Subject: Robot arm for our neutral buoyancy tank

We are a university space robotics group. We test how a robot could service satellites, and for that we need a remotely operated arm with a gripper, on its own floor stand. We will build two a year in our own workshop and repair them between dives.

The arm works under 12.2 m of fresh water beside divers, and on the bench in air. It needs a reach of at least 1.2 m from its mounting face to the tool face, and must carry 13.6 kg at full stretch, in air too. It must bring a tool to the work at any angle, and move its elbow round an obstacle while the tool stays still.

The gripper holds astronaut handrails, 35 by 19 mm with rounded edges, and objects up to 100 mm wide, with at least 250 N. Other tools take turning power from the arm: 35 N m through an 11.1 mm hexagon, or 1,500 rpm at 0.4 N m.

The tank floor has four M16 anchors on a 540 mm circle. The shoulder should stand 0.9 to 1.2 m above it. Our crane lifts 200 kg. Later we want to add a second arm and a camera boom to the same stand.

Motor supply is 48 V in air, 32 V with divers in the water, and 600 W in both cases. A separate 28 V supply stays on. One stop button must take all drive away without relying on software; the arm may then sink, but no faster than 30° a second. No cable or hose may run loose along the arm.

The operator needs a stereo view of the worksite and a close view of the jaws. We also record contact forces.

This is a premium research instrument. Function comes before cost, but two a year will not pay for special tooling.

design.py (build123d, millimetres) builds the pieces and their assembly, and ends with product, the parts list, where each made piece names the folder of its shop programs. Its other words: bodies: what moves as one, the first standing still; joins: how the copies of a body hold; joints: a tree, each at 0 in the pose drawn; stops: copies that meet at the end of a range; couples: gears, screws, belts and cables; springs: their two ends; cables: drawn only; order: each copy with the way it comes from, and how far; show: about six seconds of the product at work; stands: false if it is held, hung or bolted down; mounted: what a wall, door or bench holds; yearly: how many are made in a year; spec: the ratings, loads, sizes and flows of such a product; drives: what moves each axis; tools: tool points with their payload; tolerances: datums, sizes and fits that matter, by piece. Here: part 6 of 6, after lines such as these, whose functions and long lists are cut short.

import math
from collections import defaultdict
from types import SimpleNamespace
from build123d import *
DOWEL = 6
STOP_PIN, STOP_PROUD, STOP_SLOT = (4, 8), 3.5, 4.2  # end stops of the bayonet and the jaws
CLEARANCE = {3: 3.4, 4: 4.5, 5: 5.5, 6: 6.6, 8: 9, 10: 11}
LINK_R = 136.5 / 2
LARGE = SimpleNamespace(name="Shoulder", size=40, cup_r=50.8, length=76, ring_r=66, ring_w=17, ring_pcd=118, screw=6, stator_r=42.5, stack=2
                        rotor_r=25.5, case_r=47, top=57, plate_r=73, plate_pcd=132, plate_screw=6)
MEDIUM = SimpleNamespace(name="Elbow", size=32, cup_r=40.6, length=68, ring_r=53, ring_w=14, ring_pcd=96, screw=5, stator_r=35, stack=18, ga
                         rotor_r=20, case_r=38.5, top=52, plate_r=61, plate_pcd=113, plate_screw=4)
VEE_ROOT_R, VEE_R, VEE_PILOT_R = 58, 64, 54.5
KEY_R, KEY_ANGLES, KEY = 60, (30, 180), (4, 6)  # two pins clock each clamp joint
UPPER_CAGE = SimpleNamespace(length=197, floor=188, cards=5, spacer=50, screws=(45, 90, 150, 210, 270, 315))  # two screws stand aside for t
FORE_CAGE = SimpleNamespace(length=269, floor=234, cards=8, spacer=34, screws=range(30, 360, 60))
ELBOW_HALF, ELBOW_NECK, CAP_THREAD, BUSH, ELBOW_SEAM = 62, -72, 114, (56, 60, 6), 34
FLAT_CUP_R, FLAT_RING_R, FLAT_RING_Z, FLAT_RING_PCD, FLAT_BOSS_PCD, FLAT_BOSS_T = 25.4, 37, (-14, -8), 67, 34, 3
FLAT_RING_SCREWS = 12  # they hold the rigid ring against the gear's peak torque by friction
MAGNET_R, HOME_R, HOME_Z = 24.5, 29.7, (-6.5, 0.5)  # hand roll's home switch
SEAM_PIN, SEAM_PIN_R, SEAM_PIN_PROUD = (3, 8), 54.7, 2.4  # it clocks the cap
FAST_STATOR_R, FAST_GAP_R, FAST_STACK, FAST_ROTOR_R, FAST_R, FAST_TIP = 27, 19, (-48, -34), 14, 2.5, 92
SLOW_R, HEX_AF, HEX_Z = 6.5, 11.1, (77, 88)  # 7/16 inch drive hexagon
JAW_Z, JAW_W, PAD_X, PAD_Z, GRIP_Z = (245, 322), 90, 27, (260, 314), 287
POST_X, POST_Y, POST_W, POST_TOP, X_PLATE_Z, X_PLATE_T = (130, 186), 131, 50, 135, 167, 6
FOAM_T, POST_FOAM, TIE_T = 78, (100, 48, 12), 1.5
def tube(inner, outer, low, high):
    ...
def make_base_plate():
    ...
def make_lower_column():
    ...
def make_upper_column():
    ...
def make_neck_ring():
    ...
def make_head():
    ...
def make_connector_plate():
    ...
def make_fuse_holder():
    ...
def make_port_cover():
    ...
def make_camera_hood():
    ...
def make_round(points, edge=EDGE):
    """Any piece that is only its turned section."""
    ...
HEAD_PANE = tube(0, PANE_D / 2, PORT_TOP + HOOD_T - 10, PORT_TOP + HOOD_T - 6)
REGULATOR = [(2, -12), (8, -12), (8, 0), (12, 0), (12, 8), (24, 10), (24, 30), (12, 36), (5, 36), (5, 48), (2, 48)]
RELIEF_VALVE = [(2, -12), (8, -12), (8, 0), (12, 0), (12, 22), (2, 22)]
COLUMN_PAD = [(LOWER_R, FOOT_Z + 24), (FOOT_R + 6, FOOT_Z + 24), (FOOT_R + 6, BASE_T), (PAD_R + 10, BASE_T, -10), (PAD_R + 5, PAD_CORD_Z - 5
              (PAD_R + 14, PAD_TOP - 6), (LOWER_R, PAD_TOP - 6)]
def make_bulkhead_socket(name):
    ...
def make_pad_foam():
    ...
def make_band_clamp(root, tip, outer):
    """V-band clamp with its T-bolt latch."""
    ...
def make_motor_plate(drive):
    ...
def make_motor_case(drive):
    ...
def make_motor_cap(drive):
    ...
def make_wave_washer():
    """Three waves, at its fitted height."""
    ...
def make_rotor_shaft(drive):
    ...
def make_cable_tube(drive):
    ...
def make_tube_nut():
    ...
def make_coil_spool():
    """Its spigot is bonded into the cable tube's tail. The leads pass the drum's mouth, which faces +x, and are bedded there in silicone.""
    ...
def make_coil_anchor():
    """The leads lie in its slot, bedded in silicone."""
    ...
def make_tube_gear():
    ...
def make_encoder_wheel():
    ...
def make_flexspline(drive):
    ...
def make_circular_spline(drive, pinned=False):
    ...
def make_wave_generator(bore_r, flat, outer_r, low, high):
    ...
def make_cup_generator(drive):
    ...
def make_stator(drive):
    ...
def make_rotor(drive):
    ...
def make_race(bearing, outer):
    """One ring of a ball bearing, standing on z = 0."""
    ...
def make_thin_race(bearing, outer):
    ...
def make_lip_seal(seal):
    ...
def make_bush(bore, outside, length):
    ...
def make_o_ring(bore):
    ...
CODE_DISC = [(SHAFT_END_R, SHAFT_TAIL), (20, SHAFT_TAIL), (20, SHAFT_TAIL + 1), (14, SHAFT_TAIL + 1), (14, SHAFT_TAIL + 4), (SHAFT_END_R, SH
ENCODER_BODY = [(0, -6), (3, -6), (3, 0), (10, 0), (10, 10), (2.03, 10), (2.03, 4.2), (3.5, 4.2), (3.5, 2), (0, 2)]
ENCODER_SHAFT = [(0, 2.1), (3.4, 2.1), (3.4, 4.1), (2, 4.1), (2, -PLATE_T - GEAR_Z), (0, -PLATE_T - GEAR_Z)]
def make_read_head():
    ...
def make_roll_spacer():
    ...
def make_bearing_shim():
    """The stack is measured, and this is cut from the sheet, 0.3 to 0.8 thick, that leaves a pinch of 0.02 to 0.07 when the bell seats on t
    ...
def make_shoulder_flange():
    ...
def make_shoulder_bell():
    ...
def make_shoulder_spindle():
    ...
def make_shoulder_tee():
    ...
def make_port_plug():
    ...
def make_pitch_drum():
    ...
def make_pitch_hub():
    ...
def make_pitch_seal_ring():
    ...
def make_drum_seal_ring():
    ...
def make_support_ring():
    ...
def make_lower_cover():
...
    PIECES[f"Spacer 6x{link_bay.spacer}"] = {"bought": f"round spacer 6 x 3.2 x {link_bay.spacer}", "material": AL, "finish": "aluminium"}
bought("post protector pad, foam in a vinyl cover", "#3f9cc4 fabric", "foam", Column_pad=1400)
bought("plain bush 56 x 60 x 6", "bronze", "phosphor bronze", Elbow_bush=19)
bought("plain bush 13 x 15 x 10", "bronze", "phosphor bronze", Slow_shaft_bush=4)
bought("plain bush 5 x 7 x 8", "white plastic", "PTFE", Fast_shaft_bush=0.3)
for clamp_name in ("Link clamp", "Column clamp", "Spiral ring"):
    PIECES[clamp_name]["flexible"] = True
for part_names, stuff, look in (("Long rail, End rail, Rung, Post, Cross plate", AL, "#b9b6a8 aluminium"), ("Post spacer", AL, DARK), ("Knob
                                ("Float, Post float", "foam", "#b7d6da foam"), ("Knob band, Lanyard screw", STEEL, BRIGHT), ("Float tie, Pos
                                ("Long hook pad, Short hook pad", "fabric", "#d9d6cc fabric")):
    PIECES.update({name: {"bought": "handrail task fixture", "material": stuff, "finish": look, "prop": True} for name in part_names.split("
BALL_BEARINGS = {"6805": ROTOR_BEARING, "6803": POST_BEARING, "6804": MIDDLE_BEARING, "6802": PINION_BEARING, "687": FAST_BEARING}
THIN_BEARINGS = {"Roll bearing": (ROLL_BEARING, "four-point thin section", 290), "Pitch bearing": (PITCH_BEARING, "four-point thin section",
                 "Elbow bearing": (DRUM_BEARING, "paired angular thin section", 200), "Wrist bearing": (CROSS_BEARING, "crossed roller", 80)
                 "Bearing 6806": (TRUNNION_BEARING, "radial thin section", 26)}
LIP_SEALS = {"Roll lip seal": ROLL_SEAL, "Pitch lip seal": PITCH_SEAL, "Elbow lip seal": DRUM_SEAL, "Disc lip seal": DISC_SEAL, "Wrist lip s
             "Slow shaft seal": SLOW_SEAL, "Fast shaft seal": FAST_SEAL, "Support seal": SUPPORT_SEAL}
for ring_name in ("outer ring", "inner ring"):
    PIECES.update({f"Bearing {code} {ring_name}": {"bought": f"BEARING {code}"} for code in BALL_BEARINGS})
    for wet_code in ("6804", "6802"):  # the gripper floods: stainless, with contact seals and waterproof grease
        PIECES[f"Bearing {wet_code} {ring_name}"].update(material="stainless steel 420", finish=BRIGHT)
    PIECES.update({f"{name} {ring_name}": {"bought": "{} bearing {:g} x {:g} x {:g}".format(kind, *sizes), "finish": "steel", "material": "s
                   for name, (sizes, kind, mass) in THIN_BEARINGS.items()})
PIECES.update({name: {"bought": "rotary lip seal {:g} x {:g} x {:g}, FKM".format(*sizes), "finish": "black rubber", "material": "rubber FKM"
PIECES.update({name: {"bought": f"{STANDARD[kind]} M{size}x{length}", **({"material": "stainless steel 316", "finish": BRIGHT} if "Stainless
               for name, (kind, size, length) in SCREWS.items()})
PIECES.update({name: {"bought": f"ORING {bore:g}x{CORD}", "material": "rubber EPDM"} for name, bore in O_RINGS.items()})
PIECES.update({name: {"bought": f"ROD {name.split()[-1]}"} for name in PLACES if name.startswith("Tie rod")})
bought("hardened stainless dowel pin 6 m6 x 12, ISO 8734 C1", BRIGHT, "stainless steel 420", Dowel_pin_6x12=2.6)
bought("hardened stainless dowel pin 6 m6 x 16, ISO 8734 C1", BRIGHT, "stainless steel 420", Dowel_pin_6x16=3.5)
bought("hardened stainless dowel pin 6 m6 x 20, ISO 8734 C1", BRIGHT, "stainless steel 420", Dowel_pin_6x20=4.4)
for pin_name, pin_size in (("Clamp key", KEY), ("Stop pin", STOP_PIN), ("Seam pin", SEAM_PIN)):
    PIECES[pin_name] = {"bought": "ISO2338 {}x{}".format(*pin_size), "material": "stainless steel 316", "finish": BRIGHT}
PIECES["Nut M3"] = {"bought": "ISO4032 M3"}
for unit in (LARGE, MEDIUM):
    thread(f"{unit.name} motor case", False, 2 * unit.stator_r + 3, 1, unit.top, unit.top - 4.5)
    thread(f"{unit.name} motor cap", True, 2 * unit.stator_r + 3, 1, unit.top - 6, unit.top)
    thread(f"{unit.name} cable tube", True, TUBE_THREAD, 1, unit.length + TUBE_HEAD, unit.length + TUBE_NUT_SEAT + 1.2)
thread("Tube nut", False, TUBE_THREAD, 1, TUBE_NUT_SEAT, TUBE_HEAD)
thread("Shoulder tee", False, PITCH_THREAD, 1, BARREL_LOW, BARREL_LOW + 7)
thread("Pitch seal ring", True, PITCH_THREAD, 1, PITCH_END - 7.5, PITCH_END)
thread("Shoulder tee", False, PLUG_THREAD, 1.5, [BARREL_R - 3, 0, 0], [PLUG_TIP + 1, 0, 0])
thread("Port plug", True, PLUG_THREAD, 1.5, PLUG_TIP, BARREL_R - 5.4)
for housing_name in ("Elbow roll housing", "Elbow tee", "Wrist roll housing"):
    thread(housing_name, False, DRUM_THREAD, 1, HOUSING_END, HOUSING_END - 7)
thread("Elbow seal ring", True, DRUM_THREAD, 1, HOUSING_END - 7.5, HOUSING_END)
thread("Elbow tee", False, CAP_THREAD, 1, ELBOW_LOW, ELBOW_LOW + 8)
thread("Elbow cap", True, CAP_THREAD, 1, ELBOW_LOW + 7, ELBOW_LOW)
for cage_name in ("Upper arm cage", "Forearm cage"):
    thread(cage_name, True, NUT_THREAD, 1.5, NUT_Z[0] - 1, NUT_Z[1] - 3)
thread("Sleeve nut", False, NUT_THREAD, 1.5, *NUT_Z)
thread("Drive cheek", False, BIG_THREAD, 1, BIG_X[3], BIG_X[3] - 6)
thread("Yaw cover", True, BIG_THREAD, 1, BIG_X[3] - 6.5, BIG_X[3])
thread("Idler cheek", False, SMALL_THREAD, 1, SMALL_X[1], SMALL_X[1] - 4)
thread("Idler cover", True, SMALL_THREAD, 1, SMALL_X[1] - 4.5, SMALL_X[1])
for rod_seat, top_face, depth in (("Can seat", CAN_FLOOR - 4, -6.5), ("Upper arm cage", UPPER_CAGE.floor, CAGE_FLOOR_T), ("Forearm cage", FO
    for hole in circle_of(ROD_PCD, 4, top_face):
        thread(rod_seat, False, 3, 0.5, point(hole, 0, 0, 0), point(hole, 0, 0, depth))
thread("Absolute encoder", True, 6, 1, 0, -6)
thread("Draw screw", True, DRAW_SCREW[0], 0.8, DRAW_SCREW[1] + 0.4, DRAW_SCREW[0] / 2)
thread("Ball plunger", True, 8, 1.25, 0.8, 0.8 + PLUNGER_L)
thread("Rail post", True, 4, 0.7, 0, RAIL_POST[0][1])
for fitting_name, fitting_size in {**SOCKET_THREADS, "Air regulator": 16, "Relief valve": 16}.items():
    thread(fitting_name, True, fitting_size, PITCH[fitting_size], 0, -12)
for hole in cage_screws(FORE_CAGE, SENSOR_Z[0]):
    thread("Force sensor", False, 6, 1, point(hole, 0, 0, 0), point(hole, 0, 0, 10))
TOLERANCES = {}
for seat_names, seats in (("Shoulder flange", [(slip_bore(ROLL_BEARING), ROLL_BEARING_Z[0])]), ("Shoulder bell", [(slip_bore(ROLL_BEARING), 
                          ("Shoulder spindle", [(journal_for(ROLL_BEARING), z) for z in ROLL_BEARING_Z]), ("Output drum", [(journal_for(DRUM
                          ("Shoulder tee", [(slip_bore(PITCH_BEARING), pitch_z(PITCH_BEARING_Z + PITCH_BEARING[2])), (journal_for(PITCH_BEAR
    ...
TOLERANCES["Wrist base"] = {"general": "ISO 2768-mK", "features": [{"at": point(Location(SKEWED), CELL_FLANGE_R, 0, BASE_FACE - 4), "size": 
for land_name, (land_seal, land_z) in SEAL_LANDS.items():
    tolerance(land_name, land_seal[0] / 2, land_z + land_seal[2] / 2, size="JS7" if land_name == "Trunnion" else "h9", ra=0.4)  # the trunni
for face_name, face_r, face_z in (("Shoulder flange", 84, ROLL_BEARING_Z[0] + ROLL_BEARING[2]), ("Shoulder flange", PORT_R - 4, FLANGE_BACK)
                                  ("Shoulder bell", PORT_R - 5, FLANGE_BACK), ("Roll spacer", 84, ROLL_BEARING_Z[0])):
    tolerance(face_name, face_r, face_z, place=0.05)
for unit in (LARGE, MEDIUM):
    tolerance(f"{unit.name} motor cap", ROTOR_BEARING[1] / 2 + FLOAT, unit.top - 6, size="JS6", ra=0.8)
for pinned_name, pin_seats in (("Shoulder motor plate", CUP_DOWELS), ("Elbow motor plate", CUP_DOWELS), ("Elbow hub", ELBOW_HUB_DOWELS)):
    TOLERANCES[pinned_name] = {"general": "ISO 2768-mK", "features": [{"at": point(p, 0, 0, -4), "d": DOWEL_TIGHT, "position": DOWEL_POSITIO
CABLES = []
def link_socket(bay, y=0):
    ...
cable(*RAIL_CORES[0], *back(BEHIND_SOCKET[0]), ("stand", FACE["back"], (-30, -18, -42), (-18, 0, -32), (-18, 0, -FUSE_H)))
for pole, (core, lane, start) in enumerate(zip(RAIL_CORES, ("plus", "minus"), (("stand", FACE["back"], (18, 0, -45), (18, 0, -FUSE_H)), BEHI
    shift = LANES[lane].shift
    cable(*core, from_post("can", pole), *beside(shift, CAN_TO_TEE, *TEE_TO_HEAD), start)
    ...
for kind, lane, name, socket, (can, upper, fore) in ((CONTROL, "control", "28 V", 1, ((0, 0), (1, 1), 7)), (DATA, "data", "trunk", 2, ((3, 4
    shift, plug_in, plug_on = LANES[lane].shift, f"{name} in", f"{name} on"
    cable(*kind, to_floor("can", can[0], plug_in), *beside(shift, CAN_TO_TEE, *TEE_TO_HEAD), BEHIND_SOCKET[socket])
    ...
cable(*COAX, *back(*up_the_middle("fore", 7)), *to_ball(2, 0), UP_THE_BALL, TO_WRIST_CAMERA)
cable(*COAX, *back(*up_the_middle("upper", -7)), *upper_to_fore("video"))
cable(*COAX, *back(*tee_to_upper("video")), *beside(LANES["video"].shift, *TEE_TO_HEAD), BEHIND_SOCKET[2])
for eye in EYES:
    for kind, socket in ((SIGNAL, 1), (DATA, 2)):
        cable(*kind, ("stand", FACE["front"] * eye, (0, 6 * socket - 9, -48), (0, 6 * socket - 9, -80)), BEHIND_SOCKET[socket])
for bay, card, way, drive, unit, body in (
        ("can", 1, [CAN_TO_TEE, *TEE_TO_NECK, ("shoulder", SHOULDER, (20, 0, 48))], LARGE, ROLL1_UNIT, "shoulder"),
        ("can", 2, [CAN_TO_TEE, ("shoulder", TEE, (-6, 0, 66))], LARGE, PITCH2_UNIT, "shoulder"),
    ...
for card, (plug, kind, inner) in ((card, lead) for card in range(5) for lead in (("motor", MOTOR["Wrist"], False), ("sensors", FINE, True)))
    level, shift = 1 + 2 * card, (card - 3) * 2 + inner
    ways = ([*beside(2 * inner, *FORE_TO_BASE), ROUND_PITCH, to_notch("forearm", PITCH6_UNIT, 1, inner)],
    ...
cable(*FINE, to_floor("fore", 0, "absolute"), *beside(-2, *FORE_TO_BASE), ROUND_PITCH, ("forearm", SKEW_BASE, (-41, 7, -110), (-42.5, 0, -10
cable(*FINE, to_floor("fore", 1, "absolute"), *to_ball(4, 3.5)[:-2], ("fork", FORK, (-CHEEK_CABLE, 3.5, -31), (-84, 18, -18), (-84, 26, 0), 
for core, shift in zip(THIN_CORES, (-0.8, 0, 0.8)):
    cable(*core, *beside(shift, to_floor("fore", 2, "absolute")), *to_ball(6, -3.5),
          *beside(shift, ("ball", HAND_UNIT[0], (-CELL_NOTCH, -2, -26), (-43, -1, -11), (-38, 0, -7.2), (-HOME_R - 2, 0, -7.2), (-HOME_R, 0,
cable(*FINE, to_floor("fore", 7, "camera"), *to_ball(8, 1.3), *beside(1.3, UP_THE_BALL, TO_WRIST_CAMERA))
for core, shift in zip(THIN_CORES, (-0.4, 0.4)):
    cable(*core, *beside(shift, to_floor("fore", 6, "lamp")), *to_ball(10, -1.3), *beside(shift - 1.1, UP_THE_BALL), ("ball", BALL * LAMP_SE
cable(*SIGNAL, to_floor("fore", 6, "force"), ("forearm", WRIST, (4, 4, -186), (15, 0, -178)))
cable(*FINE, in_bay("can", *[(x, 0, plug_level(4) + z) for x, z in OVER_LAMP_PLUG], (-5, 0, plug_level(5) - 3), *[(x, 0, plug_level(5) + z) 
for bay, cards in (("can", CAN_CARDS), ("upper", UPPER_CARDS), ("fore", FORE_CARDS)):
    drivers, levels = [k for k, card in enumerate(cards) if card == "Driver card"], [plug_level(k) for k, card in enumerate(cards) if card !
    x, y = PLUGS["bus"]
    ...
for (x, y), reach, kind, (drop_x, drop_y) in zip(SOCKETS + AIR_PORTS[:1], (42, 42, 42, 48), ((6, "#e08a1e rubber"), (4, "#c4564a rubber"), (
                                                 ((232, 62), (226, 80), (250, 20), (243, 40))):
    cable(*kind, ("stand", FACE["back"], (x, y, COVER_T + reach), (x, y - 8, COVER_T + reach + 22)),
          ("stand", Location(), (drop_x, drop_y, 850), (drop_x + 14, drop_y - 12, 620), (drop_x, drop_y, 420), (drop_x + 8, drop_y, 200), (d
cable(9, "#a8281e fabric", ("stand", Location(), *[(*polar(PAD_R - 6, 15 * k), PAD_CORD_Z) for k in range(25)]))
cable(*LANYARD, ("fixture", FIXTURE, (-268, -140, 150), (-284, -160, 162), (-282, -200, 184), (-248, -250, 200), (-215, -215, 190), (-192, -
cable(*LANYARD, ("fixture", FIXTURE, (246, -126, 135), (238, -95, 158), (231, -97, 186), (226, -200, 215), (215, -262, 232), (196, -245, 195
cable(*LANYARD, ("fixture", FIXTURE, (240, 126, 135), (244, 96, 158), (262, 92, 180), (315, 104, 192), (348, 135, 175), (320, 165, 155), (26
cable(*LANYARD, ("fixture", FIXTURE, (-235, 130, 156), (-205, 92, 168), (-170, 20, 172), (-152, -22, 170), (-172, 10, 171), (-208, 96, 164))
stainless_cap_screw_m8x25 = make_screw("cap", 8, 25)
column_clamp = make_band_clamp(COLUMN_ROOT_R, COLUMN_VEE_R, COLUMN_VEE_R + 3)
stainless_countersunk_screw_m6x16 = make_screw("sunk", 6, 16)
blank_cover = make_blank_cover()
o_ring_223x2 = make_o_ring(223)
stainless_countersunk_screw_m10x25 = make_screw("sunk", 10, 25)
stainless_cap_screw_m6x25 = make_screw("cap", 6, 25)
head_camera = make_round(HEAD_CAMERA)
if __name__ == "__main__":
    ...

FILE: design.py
    camera_pane = make_round(HEAD_PANE)
    stainless_cap_screw_m3x20 = make_screw("cap", 3, 20)
    shoulder_motor_case = make_motor_case(LARGE)
    bearing_6805_outer_ring = make_race(BALL_BEARINGS["6805"], True)
    bearing_6805_inner_ring = make_race(BALL_BEARINGS["6805"], False)
    shoulder_stator = make_stator(LARGE)
    shoulder_rotor_shaft = make_rotor_shaft(LARGE)
    shoulder_rotor = make_rotor(LARGE)
    wave_washer = make_wave_washer()
    shoulder_motor_cap = make_motor_cap(LARGE)
    shoulder_wave_generator = make_cup_generator(LARGE)
    shoulder_flexspline = make_flexspline(LARGE)
    shoulder_motor_plate = make_motor_plate(LARGE)
    cap_screw_m6x20 = make_screw("cap", 6, 20)
    dowel_pin_6x16 = make_round(tube(0, DOWEL / 2, 0, 16), 0.6)
    motor_encoder_head = make_read_head()
    cap_screw_m3x8 = make_screw("cap", 3, 8)
    motor_encoder_disc = make_round(CODE_DISC, 0)
    absolute_encoder_shaft = make_round(ENCODER_SHAFT)
    absolute_encoder = make_round(ENCODER_BODY)
    shoulder_cable_tube = make_cable_tube(LARGE)
    tube_gear = make_tube_gear()
    encoder_wheel = make_encoder_wheel()
    shoulder_circular_spline = make_circular_spline(LARGE)
    cap_screw_m6x25 = make_screw("cap", 6, 25)
    pitch_bearing_outer_ring = make_thin_race(THIN_BEARINGS["Pitch bearing"][0], True)
    pitch_bearing_inner_ring = make_thin_race(THIN_BEARINGS["Pitch bearing"][0], False)
    cap_screw_m6x30 = make_screw("cap", 6, 30)
    stainless_cap_screw_m4x12 = make_screw("cap", 4, 12)
    roll_bearing_outer_ring = make_thin_race(THIN_BEARINGS["Roll bearing"][0], True)
    roll_bearing_inner_ring = make_thin_race(THIN_BEARINGS["Roll bearing"][0], False)
    cap_screw_m6x50 = make_screw("cap", 6, 50)
    o_ring_117x2 = make_o_ring(117)
    card_frame = make_card_frame()
    power_card = make_power_card()
    driver_card = make_driver_card()
    processor_card = make_processor_card()
    tie_rod_m3x136 = make_round(tube(0, 1.5, -136, 0), 0.3)
    nut_m3 = make_nut()
    stainless_cap_screw_m4x20 = make_screw("cap", 4, 20)
    elbow_motor_case = make_motor_case(MEDIUM)
    elbow_stator = make_stator(MEDIUM)
    elbow_rotor_shaft = make_rotor_shaft(MEDIUM)
    elbow_rotor = make_rotor(MEDIUM)
    elbow_motor_cap = make_motor_cap(MEDIUM)
    elbow_wave_generator = make_cup_generator(MEDIUM)
    elbow_flexspline = make_flexspline(MEDIUM)
    elbow_motor_plate = make_motor_plate(MEDIUM)
    elbow_cable_tube = make_cable_tube(MEDIUM)
    coil_anchor = make_coil_anchor()
    coil_spool = make_coil_spool()
    elbow_circular_spline = make_circular_spline(MEDIUM, pinned=True)
    cap_screw_m4x20 = make_screw("cap", 4, 20)
    output_drum = make_drum()
    elbow_bearing_outer_ring = make_thin_race(THIN_BEARINGS["Elbow bearing"][0], True)
    elbow_bearing_inner_ring = make_thin_race(THIN_BEARINGS["Elbow bearing"][0], False)
    o_ring_127x2 = make_o_ring(127)
    elbow_seal_ring = make_drum_seal_ring()
    elbow_lip_seal = make_lip_seal(LIP_SEALS["Elbow lip seal"])
    roll_flange = make_roll_flange()
    o_ring_103x2 = make_o_ring(103)
    cap_screw_m5x35 = make_screw("cap", 5, 35)
    o_ring_109x2 = make_o_ring(109)
    clamp_key = make_round(tube(0, KEY[0] / 2, 0, KEY[1]), 0.4)
    stainless_countersunk_screw_m6x20 = make_screw("sunk", 6, 20)
    stainless_cap_screw_m6x12 = make_screw("cap", 6, 12)
    stainless_cap_screw_m10x20 = make_screw("cap", 10, 20)
    stainless_countersunk_screw_m5x35 = make_screw("sunk", 5, 35)
    o_ring_104x2 = make_o_ring(104)
    o_ring_129x2 = make_o_ring(129)
    cap_screw_m6x16 = make_screw("cap", 6, 16)
    sleeve_nut = make_sleeve_nut()
    dowel_pin_6x12 = make_round(tube(0, DOWEL / 2, 0, 12), 0.6)
    stainless_countersunk_screw_m5x12 = make_screw("sunk", 5, 12)
    stainless_countersunk_screw_m5x16 = make_screw("sunk", 5, 16)
    stainless_cap_screw_m3x10 = make_screw("cap", 3, 10)
    link_clamp = make_band_clamp(VEE_ROOT_R, VEE_R, LINK_R)
    bearing_cell = make_bearing_cell()
    wrist_bearing_outer_ring = make_thin_race(THIN_BEARINGS["Wrist bearing"][0], True)
    wrist_bearing_inner_ring = make_thin_race(THIN_BEARINGS["Wrist bearing"][0], False)
    wrist_hub = make_wrist_hub()
    wrist_lip_seal = make_lip_seal(LIP_SEALS["Wrist lip seal"])
    cap_screw_m3x10 = make_screw("cap", 3, 10)
    seal_collar = make_seal_collar()
    o_ring_44x2 = make_o_ring(44)
    wrist_flexspline = make_drilled(FLAT_CUP, FLAT_BOSS_PCD, 8, CLEARANCE[4], 0)
    cap_screw_m4x25 = make_screw("cap", 4, 25)
    wrist_circular_spline = make_drilled(FLAT_RING, FLAT_RING_PCD, FLAT_RING_SCREWS, CLEARANCE[3])
    rotor_post = make_rotor_post()
    wrist_encoder_head = make_flat_read_head()
    stator_ring = make_stator_ring()
    wrist_stator = make_round(FLAT_STATOR)
    rotor_hub = make_rotor_hub()
    wrist_rotor = make_round(FLAT_ROTOR)
    wrist_encoder_disc = make_round(FLAT_CODE_DISC, 0)
    bearing_6803_outer_ring = make_race(BALL_BEARINGS["6803"], True)
    bearing_6803_inner_ring = make_race(BALL_BEARINGS["6803"], False)
    wrist_wave_generator = make_wave_generator(13, HUB_FLAT, FLAT_CUP_R - 0.75, *FLAT_RING_Z)
    cap_screw_m4x8 = make_screw("cap", 4, 8)
    bearing_687_outer_ring = make_race(BALL_BEARINGS["687"], True)
    bearing_687_inner_ring = make_race(BALL_BEARINGS["687"], False)
    cap_screw_m3x70 = make_screw("cap", 3, 70)
    o_ring_101x2 = make_o_ring(101)
    cap_screw_m4x30 = make_screw("cap", 4, 30)
    countersunk_screw_m3x30 = make_screw("sunk", 3, 30)
    stainless_cap_screw_m5x20 = make_screw("cap", 5, 20)
    cap_screw_m5x16 = make_screw("cap", 5, 16)
    stainless_button_screw_m3x6 = make_screw("button", 3, 6)
    stainless_cap_screw_m4x25 = make_screw("cap", 4, 25)
    stainless_cap_screw_m4x16 = make_screw("cap", 4, 16)
    rack = make_rack()
    guide_rail = make_guide_rail()
    stainless_countersunk_screw_m4x16 = make_screw("sunk", 4, 16)
    jaw_slide = make_jaw_slide()
    stainless_cap_screw_m5x12 = make_screw("cap", 5, 12)
    jaw = make_jaw()
    jaw_pad = make_jaw_pad()
    jaw_facing = make_jaw_facing()
    stainless_cap_screw_m3x25 = make_screw("cap", 3, 25)
    finger = make_finger()
    stainless_cap_screw_m5x16 = make_screw("cap", 5, 16)
    long_rail = make_long_rail()
    end_rail = make_end_rail()
    rung = make_rung()
    post = make_post()
    post_spacer = make_post_spacer()
    post_float = make_post_float()
    knob = make_knob()
    knob_band = make_round(KNOB_BAND, 0)
    post_tie = make_tie(POST_W, 61, 5)
    lanyard_screw = make_screw("button", 5, 6)
    long_hook_pad = make_slab(*HOOK_PADS["Long hook pad"][0])
    short_hook_pad = make_slab(*HOOK_PADS["Short hook pad"][0])
    cap_screw_m4x10 = make_screw("cap", 4, 10)
    o_ring_34x2 = make_o_ring(34)
    tube_nut = make_tube_nut()
    support_seal = make_lip_seal(LIP_SEALS["Support seal"])
    rail_post = make_round(RAIL_POST, 0.3)
    bearing_spacer = make_bearing_spacer()
    link_plug = make_link_connector(LINK_PLUG)
    tie_rod_m3x168 = make_round(tube(0, 1.5, -168, 0), 0.3)
    spacer_6x50 = make_round(tube(1.6, 3, 0, UPPER_CAGE.spacer), 0.2)
    socket_carrier = make_socket_carrier()
    link_socket = make_link_connector(LINK_SOCKET)
    cap_screw_m3x6 = make_screw("cap", 3, 6)
    dowel_pin_6x20 = make_round(tube(0, DOWEL / 2, 0, 20), 0.6)
    tie_rod_m3x214 = make_round(tube(0, 1.5, -214, 0), 0.3)
    spacer_6x34 = make_round(tube(1.6, 3, 0, FORE_CAGE.spacer), 0.2)
    stop_pin = make_round(tube(0, STOP_PIN[0] / 2, 0, STOP_PIN[1]), 0.4)
    draw_screw = make_draw_screw()
    o_ring_11x2 = make_o_ring(11)
    stainless_set_screw_m12x12 = make_screw("set", 12, 12)
    ball_plunger = make_round(PLUNGER, 0)
    assembly = Compound(children=[
        PLACES["Base plate"][0] * make_base_plate(),  # Base plate-1
        PLACES["Lower column"][0] * make_lower_column(),  # Lower column-1
        *[place * stainless_cap_screw_m8x25 for place in PLACES["Stainless cap screw M8x25"]],  # Stainless cap screw M8x25
        PLACES["Column pad"][0] * make_round(COLUMN_PAD),  # Column pad-1
        PLACES["Pad foam"][0] * make_pad_foam(),  # Pad foam-1

        PLACES["Upper column"][0] * make_upper_column(),  # Upper column-1
        *[place * column_clamp for place in PLACES["Column clamp"]],  # Column clamp
        PLACES["Head"][0] * make_head(),  # Head-1
        PLACES["Neck ring"][0] * make_neck_ring(),  # Neck ring-1
        *[place * stainless_countersunk_screw_m6x16 for place in PLACES["Stainless countersunk screw M6x16"]],  # Stainless countersunk screw M6x16
        *[place * blank_cover for place in PLACES["Blank cover"]],  # Blank cover
        *[place * o_ring_223x2 for place in PLACES["O-ring 223x2"]],  # O-ring 223x2
        *[place * stainless_countersunk_screw_m10x25 for place in PLACES["Stainless countersunk screw M10x25"]],  # Stainless countersunk screw M10x25
        PLACES["Connector plate"][0] * make_connector_plate(),  # Connector plate-1
        PLACES["Motor power socket"][0] * make_bulkhead_socket("Motor power socket"),  # Motor power socket-1
        PLACES["Control socket"][0] * make_bulkhead_socket("Control socket"),  # Control socket-1
        PLACES["Data socket"][0] * make_bulkhead_socket("Data socket"),  # Data socket-1
        PLACES["Air regulator"][0] * make_round(REGULATOR),  # Air regulator-1
        PLACES["Relief valve"][0] * make_round(RELIEF_VALVE),  # Relief valve-1
        PLACES["Fuse holder"][0] * make_fuse_holder(),  # Fuse holder-1
        *[place * cap_screw_m4x10 for place in PLACES["Cap screw M4x10"]],  # Cap screw M4x10
        *[place * stainless_cap_screw_m6x25 for place in PLACES["Stainless cap screw M6x25"]],  # Stainless cap screw M6x25
        PLACES["Port cover"][0] * make_port_cover(),  # Port cover-1
        PLACES["Camera hood"][0] * make_camera_hood(),  # Camera hood-1
        *[place * head_camera for place in PLACES["Head camera"]],  # Head camera
        *[place * o_ring_34x2 for place in PLACES["O-ring 34x2"]],  # O-ring 34x2
        *[place * camera_pane for place in PLACES["Camera pane"]],  # Camera pane
        *[place * stainless_cap_screw_m3x20 for place in PLACES["Stainless cap screw M3x20"]],  # Stainless cap screw M3x20
        PLACES["Shoulder tee"][0] * make_shoulder_tee(),  # Shoulder tee-1
        *[place * shoulder_motor_case for place in PLACES["Shoulder motor case"]],  # Shoulder motor case
        *[place * bearing_6805_outer_ring for place in PLACES["Bearing 6805 outer ring"]],  # Bearing 6805 outer ring
        *[place * bearing_6805_inner_ring for place in PLACES["Bearing 6805 inner ring"]],  # Bearing 6805 inner ring
        *[place * shoulder_stator for place in PLACES["Shoulder stator"]],  # Shoulder stator
        *[place * shoulder_rotor_shaft for place in PLACES["Shoulder rotor shaft"]],  # Shoulder rotor shaft
        *[place * shoulder_rotor for place in PLACES["Shoulder rotor"]],  # Shoulder rotor
        *[place * wave_washer for place in PLACES["Wave washer"]],  # Wave washer
        *[place * shoulder_motor_cap for place in PLACES["Shoulder motor cap"]],  # Shoulder motor cap
        *[place * shoulder_wave_generator for place in PLACES["Shoulder wave generator"]],  # Shoulder wave generator
        *[place * shoulder_flexspline for place in PLACES["Shoulder flexspline"]],  # Shoulder flexspline
        *[place * shoulder_motor_plate for place in PLACES["Shoulder motor plate"]],  # Shoulder motor plate
        *[place * cap_screw_m6x20 for place in PLACES["Cap screw M6x20"]],  # Cap screw M6x20
        *[place * dowel_pin_6x16 for place in PLACES["Dowel pin 6x16"]],  # Dowel pin 6x16
        *[place * motor_encoder_head for place in PLACES["Motor encoder head"]],  # Motor encoder head
        *[place * cap_screw_m3x8 for place in PLACES["Cap screw M3x8"]],  # Cap screw M3x8
        *[place * motor_encoder_disc for place in PLACES["Motor encoder disc"]],  # Motor encoder disc
        *[place * absolute_encoder_shaft for place in PLACES["Absolute encoder shaft"]],  # Absolute encoder shaft
        *[place * absolute_encoder for place in PLACES["Absolute encoder"]],  # Absolute encoder
        *[place * shoulder_cable_tube for place in PLACES["Shoulder cable tube"]],  # Shoulder cable tube
        *[place * tube_gear for place in PLACES["Tube gear"]],  # Tube gear
        *[place * encoder_wheel for place in PLACES["Encoder wheel"]],  # Encoder wheel
        *[place * shoulder_circular_spline for place in PLACES["Shoulder circular spline"]],  # Shoulder circular spline
        *[place * cap_screw_m6x25 for place in PLACES["Cap screw M6x25"]],  # Cap screw M6x25
        PLACES["Pitch drum"][0] * make_pitch_drum(),  # Pitch drum-1
        *[place * pitch_bearing_outer_ring for place in PLACES["Pitch bearing outer ring"]],  # Pitch bearing outer ring
        *[place * pitch_bearing_inner_ring for place in PLACES["Pitch bearing inner ring"]],  # Pitch bearing inner ring
        PLACES["O-ring 155x2"][0] * make_o_ring(155),  # O-ring 155x2-1
        PLACES["Pitch seal ring"][0] * make_pitch_seal_ring(),  # Pitch seal ring-1
        PLACES["Pitch lip seal"][0] * make_lip_seal(LIP_SEALS["Pitch lip seal"]),  # Pitch lip seal-1
        PLACES["Pitch hub"][0] * make_pitch_hub(),  # Pitch hub-1
        *[place * tube_nut for place in PLACES["Tube nut"]],  # Tube nut
        *[place * cap_screw_m6x30 for place in PLACES["Cap screw M6x30"]],  # Cap screw M6x30
        PLACES["O-ring 134x2"][0] * make_o_ring(134),  # O-ring 134x2-1
        PLACES["Lower cover"][0] * make_lower_cover(),  # Lower cover-1
        *[place * stainless_cap_screw_m4x12 for place in PLACES["Stainless cap screw M4x12"]],  # Stainless cap screw M4x12
        PLACES["Support ring"][0] * make_support_ring(),  # Support ring-1
        *[place * support_seal for place in PLACES["Support seal"]],  # Support seal
        PLACES["Port plug"][0] * make_port_plug(),  # Port plug-1
        PLACES["O-ring 32x2"][0] * make_o_ring(32),  # O-ring 32x2-1
        PLACES["Shoulder flange"][0] * make_shoulder_flange(),  # Shoulder flange-1
        PLACES["Roll lip seal"][0] * make_lip_seal(LIP_SEALS["Roll lip seal"]),  # Roll lip seal-1
        *[place * roll_bearing_outer_ring for place in PLACES["Roll bearing outer ring"]],  # Roll bearing outer ring
        *[place * roll_bearing_inner_ring for place in PLACES["Roll bearing inner ring"]],  # Roll bearing inner ring
        PLACES["Shoulder spindle"][0] * make_shoulder_spindle(),  # Shoulder spindle-1
        PLACES["Roll spacer"][0] * make_roll_spacer(),  # Roll spacer-1
        PLACES["O-ring 142x2"][0] * make_o_ring(142),  # O-ring 142x2-1
        *[place * cap_screw_m6x50 for place in PLACES["Cap screw M6x50"]],  # Cap screw M6x50
        PLACES["Shoulder bell"][0] * make_shoulder_bell(),  # Shoulder bell-1
        PLACES["Bearing shim"][0] * make_bearing_shim(),  # Bearing shim-1
        *[place * o_ring_117x2 for place in PLACES["O-ring 117x2"]],  # O-ring 117x2
        PLACES["O-ring 136x2"][0] * make_o_ring(136),  # O-ring 136x2-1
        PLACES["Can seat"][0] * make_can_seat(),  # Can seat-1
        PLACES["Can cage"][0] * make_can_cage(),  # Can cage-1
        *[place * rail_post for place in PLACES["Rail post"]],  # Rail post
        *[place * card_frame for place in PLACES["Card frame"]],  # Card frame
        *[place * power_card for place in PLACES["Power card"]],  # Power card
        *[place * driver_card for place in PLACES["Driver card"]],  # Driver card
        *[place * processor_card for place in PLACES["Processor card"]],  # Processor card
        PLACES["Lamp card"][0] * make_lamp_card(),  # Lamp card-1
        *[place * tie_rod_m3x136 for place in PLACES["Tie rod M3x136"]],  # Tie rod M3x136
        *[place * nut_m3 for place in PLACES["Nut M3"]],  # Nut M3
        PLACES["Can"][0] * make_can(),  # Can-1
        PLACES["Dome"][0] * make_dome(),  # Dome-1
        PLACES["O-ring 124x2"][0] * make_o_ring(124),  # O-ring 124x2-1
        PLACES["Spiral ring"][0] * make_round(SPIRAL_RING, 0),  # Spiral ring-1
        PLACES["Can boss"][0] * make_can_boss(),  # Can boss-1
        *[place * stainless_cap_screw_m4x20 for place in PLACES["Stainless cap screw M4x20"]],  # Stainless cap screw M4x20
        PLACES["Elbow roll housing"][0] * make_elbow_roll_housing(),  # Elbow roll housing-1
        *[place * elbow_motor_case for place in PLACES["Elbow motor case"]],  # Elbow motor case
        *[place * elbow_stator for place in PLACES["Elbow stator"]],  # Elbow stator
        *[place * elbow_rotor_shaft for place in PLACES["Elbow rotor shaft"]],  # Elbow rotor shaft
        *[place * elbow_rotor for place in PLACES["Elbow rotor"]],  # Elbow rotor
        *[place * elbow_motor_cap for place in PLACES["Elbow motor cap"]],  # Elbow motor cap
        *[place * elbow_wave_generator for place in PLACES["Elbow wave generator"]],  # Elbow wave generator
        *[place * elbow_flexspline for place in PLACES["Elbow flexspline"]],  # Elbow flexspline
        *[place * elbow_motor_plate for place in PLACES["Elbow motor plate"]],  # Elbow motor plate
        *[place * elbow_cable_tube for place in PLACES["Elbow cable tube"]],  # Elbow cable tube
        *[place * coil_anchor for place in PLACES["Coil anchor"]],  # Coil anchor
        *[place * coil_spool for place in PLACES["Coil spool"]],  # Coil spool
        *[place * elbow_circular_spline for place in PLACES["Elbow circular spline"]],  # Elbow circular spline
        *[place * cap_screw_m4x20 for place in PLACES["Cap screw M4x20"]],  # Cap screw M4x20
        *[place * output_drum for place in PLACES["Output drum"]],  # Output drum
        *[place * elbow_bearing_outer_ring for place in PLACES["Elbow bearing outer ring"]],  # Elbow bearing outer ring
        *[place * elbow_bearing_inner_ring for place in PLACES["Elbow bearing inner ring"]],  # Elbow bearing inner ring
        *[place * bearing_spacer for place in PLACES["Bearing spacer"]],  # Bearing spacer
        *[place * o_ring_127x2 for place in PLACES["O-ring 127x2"]],  # O-ring 127x2
        *[place * elbow_seal_ring for place in PLACES["Elbow seal ring"]],  # Elbow seal ring
        *[place * elbow_lip_seal for place in PLACES["Elbow lip seal"]],  # Elbow lip seal
        *[place * roll_flange for place in PLACES["Roll flange"]],  # Roll flange
        *[place * o_ring_103x2 for place in PLACES["O-ring 103x2"]],  # O-ring 103x2
        *[place * cap_screw_m5x35 for place in PLACES["Cap screw M5x35"]],  # Cap screw M5x35
        *[place * link_plug for place in PLACES["Link plug"]],  # Link plug
        *[place * o_ring_109x2 for place in PLACES["O-ring 109x2"]],  # O-ring 109x2
        *[place * clamp_key for place in PLACES["Clamp key"]],  # Clamp key
        PLACES["O-ring 24x2"][0] * make_o_ring(24),  # O-ring 24x2-1
        *[place * stainless_countersunk_screw_m6x20 for place in PLACES["Stainless countersunk screw M6x20"]],  # Stainless countersunk screw M6x20
        *[place * stainless_cap_screw_m6x12 for place in PLACES["Stainless cap screw M6x12"]],  # Stainless cap screw M6x12
        *[place * stainless_cap_screw_m10x20 for place in PLACES["Stainless cap screw M10x20"]],  # Stainless cap screw M10x20
        PLACES["Elbow tee"][0] * make_elbow_tee(),  # Elbow tee-1
        PLACES["Elbow hub"][0] * make_elbow_hub(),  # Elbow hub-1
        *[place * stainless_countersunk_screw_m5x35 for place in PLACES["Stainless countersunk screw M5x35"]],  # Stainless countersunk screw M5x35
        PLACES["Elbow cap"][0] * make_elbow_cap(),  # Elbow cap-1
        *[place * o_ring_104x2 for place in PLACES["O-ring 104x2"]],  # O-ring 104x2
        PLACES["Upper arm cage"][0] * make_link_cage(UPPER_CAGE),  # Upper arm cage-1
        *[place * o_ring_129x2 for place in PLACES["O-ring 129x2"]],  # O-ring 129x2
        PLACES["O-ring 112x2"][0] * make_o_ring(112),  # O-ring 112x2-1
        *[place * cap_screw_m6x16 for place in PLACES["Cap screw M6x16"]],  # Cap screw M6x16
        *[place * tie_rod_m3x168 for place in PLACES["Tie rod M3x168"]],  # Tie rod M3x168
        *[place * spacer_6x50 for place in PLACES["Spacer 6x50"]],  # Spacer 6x50
        *[place * socket_carrier for place in PLACES["Socket carrier"]],  # Socket carrier
        *[place * link_socket for place in PLACES["Link socket"]],  # Link socket
        *[place * cap_screw_m3x6 for place in PLACES["Cap screw M3x6"]],  # Cap screw M3x6
        PLACES["Upper arm sleeve"][0] * make_sleeve(UPPER_CAGE),  # Upper arm sleeve-1
        *[place * sleeve_nut for place in PLACES["Sleeve nut"]],  # Sleeve nut
        PLACES["Wrist roll housing"][0] * make_wrist_roll_housing(),  # Wrist roll housing-1
        PLACES["Wrist roll wave generator"][0] * make_cup_generator(MEDIUM),  # Wrist roll wave generator-1
        PLACES["Wrist roll flexspline"][0] * make_flexspline(MEDIUM),  # Wrist roll flexspline-1
        PLACES["Wrist roll circular spline"][0] * make_circular_spline(MEDIUM),  # Wrist roll circular spline-1
        *[place * dowel_pin_6x12 for place in PLACES["Dowel pin 6x12"]],  # Dowel pin 6x12
        PLACES["Drive plate"][0] * make_drive_plate(),  # Drive plate-1
        PLACES["O-ring 30x2"][0] * make_o_ring(30),  # O-ring 30x2-1
        PLACES["O-ring 27x2"][0] * make_o_ring(27),  # O-ring 27x2-1
        *[place * dowel_pin_6x20 for place in PLACES["Dowel pin 6x20"]],  # Dowel pin 6x20
        *[place * stainless_countersunk_screw_m5x12 for place in PLACES["Stainless countersunk screw M5x12"]],  # Stainless countersunk screw M5x12
        *[place * stainless_countersunk_screw_m5x16 for place in PLACES["Stainless countersunk screw M5x16"]],  # Stainless countersunk screw M5x16
        PLACES["Idler plate"][0] * make_idler_plate(),  # Idler plate-1
        PLACES["Elbow bush"][0] * make_bush(*BUSH),  # Elbow bush-1
        PLACES["Duct gasket"][0] * make_duct_gasket(),  # Duct gasket-1
        PLACES["Duct cover"][0] * make_duct_cover(),  # Duct cover-1
        *[place * stainless_cap_screw_m3x10 for place in PLACES["Stainless cap screw M3x10"]],  # Stainless cap screw M3x10
        *[place * link_clamp for place in PLACES["Link clamp"]],  # Link clamp
        PLACES["Wrist base"][0] * make_wrist_base(),  # Wrist base-1
        PLACES["Force sensor"][0] * make_force_sensor(),  # Force sensor-1
        PLACES["Forearm cage"][0] * make_link_cage(FORE_CAGE),  # Forearm cage-1
        *[place * tie_rod_m3x214 for place in PLACES["Tie rod M3x214"]],  # Tie rod M3x214
        *[place * spacer_6x34 for place in PLACES["Spacer 6x34"]],  # Spacer 6x34
        PLACES["Forearm sleeve"][0] * make_sleeve(FORE_CAGE),  # Forearm sleeve-1
        PLACES["Drive cheek"][0] * make_drive_cheek(),  # Drive cheek-1
        *[place * bearing_cell for place in PLACES["Bearing cell"]],  # Bearing cell
        *[place * wrist_bearing_outer_ring for place in PLACES["Wrist bearing outer ring"]],  # Wrist bearing outer ring
        *[place * wrist_bearing_inner_ring for place in PLACES["Wrist bearing inner ring"]],  # Wrist bearing inner ring
        *[place * wrist_hub for place in PLACES["Wrist hub"]],  # Wrist hub
        *[place * wrist_lip_seal for place in PLACES["Wrist lip seal"]],  # Wrist lip seal
        *[place * cap_screw_m3x10 for place in PLACES["Cap screw M3x10"]],  # Cap screw M3x10
        *[place * seal_collar for place in PLACES["Seal collar"]],  # Seal collar
        *[place * o_ring_44x2 for place in PLACES["O-ring 44x2"]],  # O-ring 44x2
        PLACES["Ball cap"][0] * make_ball_cap(),  # Ball cap-1
        PLACES["Home magnet"][0] * make_round(tube(0, 1.5, -1, 0), 0),  # Home magnet-1
        PLACES["Home switch"][0] * make_round(tube(0, 1.6, *HOME_Z), 0),  # Home switch-1
        PLACES["Bayonet plate"][0] * make_bayonet_plate(),  # Bayonet plate-1
        PLACES["Slow shaft bush"][0] * make_bush(2 * SLOW_R, 15, 10),  # Slow shaft bush-1
        PLACES["Slow shaft seal"][0] * make_lip_seal(LIP_SEALS["Slow shaft seal"]),  # Slow shaft seal-1
        *[place * stop_pin for place in PLACES["Stop pin"]],  # Stop pin
        *[place * wrist_flexspline for place in PLACES["Wrist flexspline"]],  # Wrist flexspline
        *[place * cap_screw_m4x25 for place in PLACES["Cap screw M4x25"]],  # Cap screw M4x25
        *[place * wrist_circular_spline for place in PLACES["Wrist circular spline"]],  # Wrist circular spline
        *[place * rotor_post for place in PLACES["Rotor post"]],  # Rotor post
        *[place * wrist_encoder_head for place in PLACES["Wrist encoder head"]],  # Wrist encoder head
        *[place * stator_ring for place in PLACES["Stator ring"]],  # Stator ring
        *[place * wrist_stator for place in PLACES["Wrist stator"]],  # Wrist stator
        *[place * rotor_hub for place in PLACES["Rotor hub"]],  # Rotor hub
        *[place * wrist_rotor for place in PLACES["Wrist rotor"]],  # Wrist rotor
        *[place * wrist_encoder_disc for place in PLACES["Wrist encoder disc"]],  # Wrist encoder disc
        *[place * bearing_6803_outer_ring for place in PLACES["Bearing 6803 outer ring"]],  # Bearing 6803 outer ring
        *[place * bearing_6803_inner_ring for place in PLACES["Bearing 6803 inner ring"]],  # Bearing 6803 inner ring
        *[place * wrist_wave_generator for place in PLACES["Wrist wave generator"]],  # Wrist wave generator
        PLACES["Slow drive carrier"][0] * make_slow_carrier(),  # Slow drive carrier-1
        PLACES["Slow bearing outer ring"][0] * make_thin_race(THIN_BEARINGS["Slow bearing"][0], True),  # Slow bearing outer ring-1
        PLACES["Slow bearing inner ring"][0] * make_thin_race(THIN_BEARINGS["Slow bearing"][0], False),  # Slow bearing inner ring-1
        PLACES["Slow shaft"][0] * make_slow_shaft(),  # Slow shaft-1
        PLACES["Fast shaft bush"][0] * make_bush(2 * FAST_R + 0.04, 7, 8),  # Fast shaft bush-1
        PLACES["Fast shaft seal"][0] * make_lip_seal(LIP_SEALS["Fast shaft seal"]),  # Fast shaft seal-1
        *[place * cap_screw_m4x8 for place in PLACES["Cap screw M4x8"]],  # Cap screw M4x8
        PLACES["Fast rotor hub"][0] * make_fast_hub(),  # Fast rotor hub-1
        PLACES["Fast shaft"][0] * make_fast_shaft(),  # Fast shaft-1
        PLACES["Set screw M3x10"][0] * make_screw("set", 3, 10),  # Set screw M3x10-1
        PLACES["Fast rotor"][0] * make_round(FAST_ROTOR),  # Fast rotor-1
        *[place * bearing_687_outer_ring for place in PLACES["Bearing 687 outer ring"]],  # Bearing 687 outer ring
        *[place * bearing_687_inner_ring for place in PLACES["Bearing 687 inner ring"]],  # Bearing 687 inner ring
        PLACES["Fast motor case"][0] * make_fast_case(),  # Fast motor case-1
        PLACES["Fast stator"][0] * make_round(FAST_STATOR),  # Fast stator-1
        *[place * cap_screw_m3x70 for place in PLACES["Cap screw M3x70"]],  # Cap screw M3x70
        PLACES["Ball shell"][0] * make_ball_shell(),  # Ball shell-1
        PLACES["Seam pin"][0] * make_round(tube(0, SEAM_PIN[0] / 2, 0, SEAM_PIN[1]), 0.3),  # Seam pin-1
        *[place * o_ring_101x2 for place in PLACES["O-ring 101x2"]],  # O-ring 101x2
        PLACES["O-ring 22x2"][0] * make_o_ring(22),  # O-ring 22x2-1
        *[place * draw_screw for place in PLACES["Draw screw"]],  # Draw screw
        PLACES["Trunnion"][0] * make_trunnion(),  # Trunnion-1
        PLACES["Camera block"][0] * make_camera_block(),  # Camera block-1
        PLACES["Wrist camera"][0] * make_round(WRIST_CAMERA),  # Wrist camera-1
        PLACES["Wrist lamp"][0] * make_round(WRIST_LAMP),  # Wrist lamp-1
        *[place * cap_screw_m4x30 for place in PLACES["Cap screw M4x30"]],  # Cap screw M4x30
        *[place * countersunk_screw_m3x30 for place in PLACES["Countersunk screw M3x30"]],  # Countersunk screw M3x30
        PLACES["Yaw cover"][0] * make_yaw_cover(),  # Yaw cover-1
        PLACES["Idler cheek"][0] * make_idler_cheek(),  # Idler cheek-1
        PLACES["Cross cover"][0] * make_cross_cover(),  # Cross cover-1
        *[place * stainless_button_screw_m3x6 for place in PLACES["Stainless button screw M3x6"]],  # Stainless button screw M3x6
        PLACES["Trunnion seal"][0] * make_lip_seal(LIP_SEALS["Trunnion seal"]),  # Trunnion seal-1
        PLACES["Bearing 6806 outer ring"][0] * make_thin_race(THIN_BEARINGS["Bearing 6806"][0], True),  # Bearing 6806 outer ring-1
        PLACES["Bearing 6806 inner ring"][0] * make_thin_race(THIN_BEARINGS["Bearing 6806"][0], False),  # Bearing 6806 inner ring-1
        PLACES["Yaw encoder ring"][0] * make_round(YAW_CODE_RING),  # Yaw encoder ring-1
        PLACES["Yaw encoder head"][0] * make_yaw_reader(),  # Yaw encoder head-1
        PLACES["O-ring 69x2"][0] * make_o_ring(69),  # O-ring 69x2-1
        PLACES["Idler cover"][0] * make_idler_cover(),  # Idler cover-1
        *[place * o_ring_11x2 for place in PLACES["O-ring 11x2"]],  # O-ring 11x2
        PLACES["Wrist disc"][0] * make_wrist_disc(),  # Wrist disc-1
        *[place * stainless_cap_screw_m5x20 for place in PLACES["Stainless cap screw M5x20"]],  # Stainless cap screw M5x20
        PLACES["Pitch encoder ring"][0] * make_round(CODE_RING, 0),  # Pitch encoder ring-1
        PLACES["Pitch ring"][0] * make_pitch_ring(),  # Pitch ring-1
        PLACES["Disc lip seal"][0] * make_lip_seal(LIP_SEALS["Disc lip seal"]),  # Disc lip seal-1
        PLACES["O-ring 151x2"][0] * make_o_ring(151),  # O-ring 151x2-1
        PLACES["Pitch encoder head"][0] * make_pitch_reader(),  # Pitch encoder head-1
        *[place * cap_screw_m5x16 for place in PLACES["Cap screw M5x16"]],  # Cap screw M5x16
        *[place * stainless_set_screw_m12x12 for place in PLACES["Stainless set screw M12x12"]],  # Stainless set screw M12x12
        PLACES["Tool coupler"][0] * make_coupler(),  # Tool coupler-1
        *[place * ball_plunger for place in PLACES["Ball plunger"]],  # Ball plunger
        PLACES["Stainless set screw M6x6"][0] * make_screw("set", 6, 6),  # Stainless set screw M6x6-1
        PLACES["Lock bolt"][0] * make_lock_bolt(),  # Lock bolt-1
        PLACES["Lock spring"][0] * make_lock_spring(),  # Lock spring-1
        PLACES["Middle ring"][0] * make_middle_ring(),  # Middle ring-1
        PLACES["Bearing 6804 outer ring"][0] * make_race(BALL_BEARINGS["6804"], True),  # Bearing 6804 outer ring-1
        PLACES["Bearing 6804 inner ring"][0] * make_race(BALL_BEARINGS["6804"], False),  # Bearing 6804 inner ring-1
        PLACES["Gripper bell"][0] * make_gripper_bell(),  # Gripper bell-1
        PLACES["Friction hub case"][0] * make_friction_hub_case(),  # Friction hub case-1
        PLACES["Friction hub sleeve"][0] * make_friction_hub_sleeve(),  # Friction hub sleeve-1
        *[place * stainless_cap_screw_m4x25 for place in PLACES["Stainless cap screw M4x25"]],  # Stainless cap screw M4x25
        *[place * stainless_cap_screw_m4x16 for place in PLACES["Stainless cap screw M4x16"]],  # Stainless cap screw M4x16
        PLACES["Jaw guide"][0] * make_jaw_guide(),  # Jaw guide-1
        PLACES["Bearing 6802 outer ring"][0] * make_race(BALL_BEARINGS["6802"], True),  # Bearing 6802 outer ring-1
        PLACES["Bearing 6802 inner ring"][0] * make_race(BALL_BEARINGS["6802"], False),  # Bearing 6802 inner ring-1
        PLACES["Pinion"][0] * make_pinion(),  # Pinion-1
        *[place * rack for place in PLACES["Rack"]],  # Rack
        *[place * guide_rail for place in PLACES["Guide rail"]],  # Guide rail
        *[place * stainless_countersunk_screw_m4x16 for place in PLACES["Stainless countersunk screw M4x16"]],  # Stainless countersunk screw M4x16
        *[place * jaw_slide for place in PLACES["Jaw slide"]],  # Jaw slide
        *[place * stainless_cap_screw_m5x12 for place in PLACES["Stainless cap screw M5x12"]],  # Stainless cap screw M5x12
        *[place * jaw for place in PLACES["Jaw"]],  # Jaw
        *[place * jaw_pad for place in PLACES["Jaw pad"]],  # Jaw pad
        *[place * jaw_facing for place in PLACES["Jaw facing"]],  # Jaw facing
        *[place * stainless_cap_screw_m3x25 for place in PLACES["Stainless cap screw M3x25"]],  # Stainless cap screw M3x25
        *[place * finger for place in PLACES["Finger"]],  # Finger
        *[place * stainless_cap_screw_m5x16 for place in PLACES["Stainless cap screw M5x16"]],  # Stainless cap screw M5x16
        *[place * long_rail for place in PLACES["Long rail"]],  # Long rail
        *[place * end_rail for place in PLACES["End rail"]],  # End rail
        *[place * rung for place in PLACES["Rung"]],  # Rung
        *[place * post for place in PLACES["Post"]],  # Post
        *[place * post_spacer for place in PLACES["Post spacer"]],  # Post spacer
        *[place * post_float for place in PLACES["Post float"]],  # Post float
        PLACES["Cross plate"][0] * make_x_plate(),  # Cross plate-1
        PLACES["Float"][0] * make_float(),  # Float-1
        *[place * knob for place in PLACES["Knob"]],  # Knob
        *[place * knob_band for place in PLACES["Knob band"]],  # Knob band

        PLACES["Float tie"][0] * make_tie(196, FOAM_T + X_PLATE_T, 9),  # Float tie-1
        *[place * post_tie for place in PLACES["Post tie"]],  # Post tie
        *[place * lanyard_screw for place in PLACES["Lanyard screw"]],  # Lanyard screw
        *[place * long_hook_pad for place in PLACES["Long hook pad"]],  # Long hook pad
        *[place * short_hook_pad for place in PLACES["Short hook pad"]],  # Short hook pad
    ])

# Joint, lasting and peak torque in N m, degrees a second. The peak is the motor's at 75% efficiency, or the reducer's repeated peak where that is less.
RATINGS = [("shoulder roll", 163, 550, 48), ("shoulder pitch", 163, 550, 48), ("elbow roll", 81, 300, 60), ("elbow pitch", 81, 300, 60), ("wrist roll", 54, 180, 90), ("wrist pitch", 41, 87, 60),
           ("wrist yaw", 41, 87, 60), ("hand roll", 41, 87, 60), ("slow tool drive", 41, 87, 60), ("fast tool drive", 0.5, 1.4, 9000)]

product = {
    "name": "Ranger dexterous robot arm for neutral buoyancy space servicing, with parallel jaw gripper",
    "yearly": 2,
    "pieces": PIECES,
    "bodies": dict(BODIES),
    "joins": JOINS,  # glue is retaining compound in round seats, epoxy on faces, and waterproof contact adhesive made for EPDM under the jaws' rubber
    "joints": JOINTS,
    "stops": [*STOPS, {"joint": "fixture", "at": 0, "between": ["Long rail-1", "Jaw facing-2"]}],
    "springs": SPRINGS,
    "couples": COUPLES,
    "drives": [{"joint": joint, "by": MOTORS[joint], "rated": rated, "peak": peak, "speed": speed, "brake": False, **({"with": "hand roll"} if joint == "slow tool drive" else {})}
               for joint, rated, peak, speed in RATINGS],
    # After a stop the hub's 25 N m holds the jaws to the gripper, however hand roll turns. The pads' groove carries the load; until its rubber is tested wet, an upright rail is gripped under a rung or post.
    "tools": [{"on": "Jaw pad-1", "at": point(HAND, 0, 0, GRIP_Z), "payload_kg": 13.6}],
    # Motor rail: 48 V (32 V under water), limited by the controller to 600 W, which is 19 A at 32 V, from the control station through its stop button and contactor to the motor power socket.
    # Behind the 30 A fuse in the head it runs in 10 AWG through every hollow axis to two posts in each bay; each driver has its own 14 AWG branch and 10 A fuse.
    # Control rail: 28 V, 2 A, at the control socket, and not cut by the stop. It feeds the head cameras and each bay's power card, which gives 12 V for the wrist camera.
    # The stack's ribbon carries its serial bus, RUN, 12 V for processors and lamps, and 28 V for the drivers' logic, gates and encoders, so that no axis loses its count.
    # Stop: the control cable's third core is the stop line, 28 V through the stop button's second contact. Each power card makes RUN from it; a processor can only pull RUN down.
    # Without RUN a buffer on each driver cuts its processor off from the gates, and resistors turn on the three low transistors: no program takes part, and a broken wire stops the arm.
    # If the control rail fails too, a back-driven motor charges its own driver, which then shorts it.
    # The data socket carries the three cameras' coaxial lines and the serial trunk, which passes from processor to processor and is ended by 120 ohms in a plug on the last.
    # Each motor has its own driver card, a motor lead, a lead for Hall sensors, thermistor and encoder, and one for the absolute encoder (hand roll: the home switch).
    # The absolute encoder picks the motor's turn, and the motor encoder's index pulse then gives the zero, free of the encoder gears' play.
    # Can: axes 1 and 2, and the warning lamp. Upper arm: axes 3 and 4. Forearm: axes 5 to 8, both tool drives, force sensor, wrist camera and lamp. A processor card switches each lamp.
    # All that crosses a clamp joint passes its blind-mate connector.
    "cables": CABLES,
    "tolerances": TOLERANCES,
    "order": ROBOT.steps,
    "show": [
        {"move": {"shoulder roll": 20, "shoulder pitch": -30, "elbow pitch": 55, "wrist yaw": -20}, "seconds": 1.6},
        {"move": {"elbow roll": -25, "wrist roll": -50, "wrist pitch": 35, "hand roll": 60}, "seconds": 1.6},
        {"move": {"slow tool drive": OPEN_ANGLE, "fast tool drive": 720}, "seconds": 0.7},
        {"move": {"fixture": JAW_OPEN}, "seconds": 0.6},
        {"move": {"fixture": 0}, "seconds": 0.6},
        {"move": {"slow tool drive": 0}, "seconds": 0.6},
        {"move": {joint: 0 for joint, *_ in RATINGS}, "seconds": 1.8},
    ],
    # It works 12.2 m down in fresh water. Column and gripper flood.
    # Air at 27.5 kPa over the water's pressure fills the head and, through the hollow axes and the slots under each link plug, every link. The wrist camera's leads are potted in the ball's cap.
    "spec": {"grams": 165000, "volts": 48, "watts": 600, "ip": 68, "use": "wet"},
    "stands": False,
    "mounted": ["Base plate-1"],
}
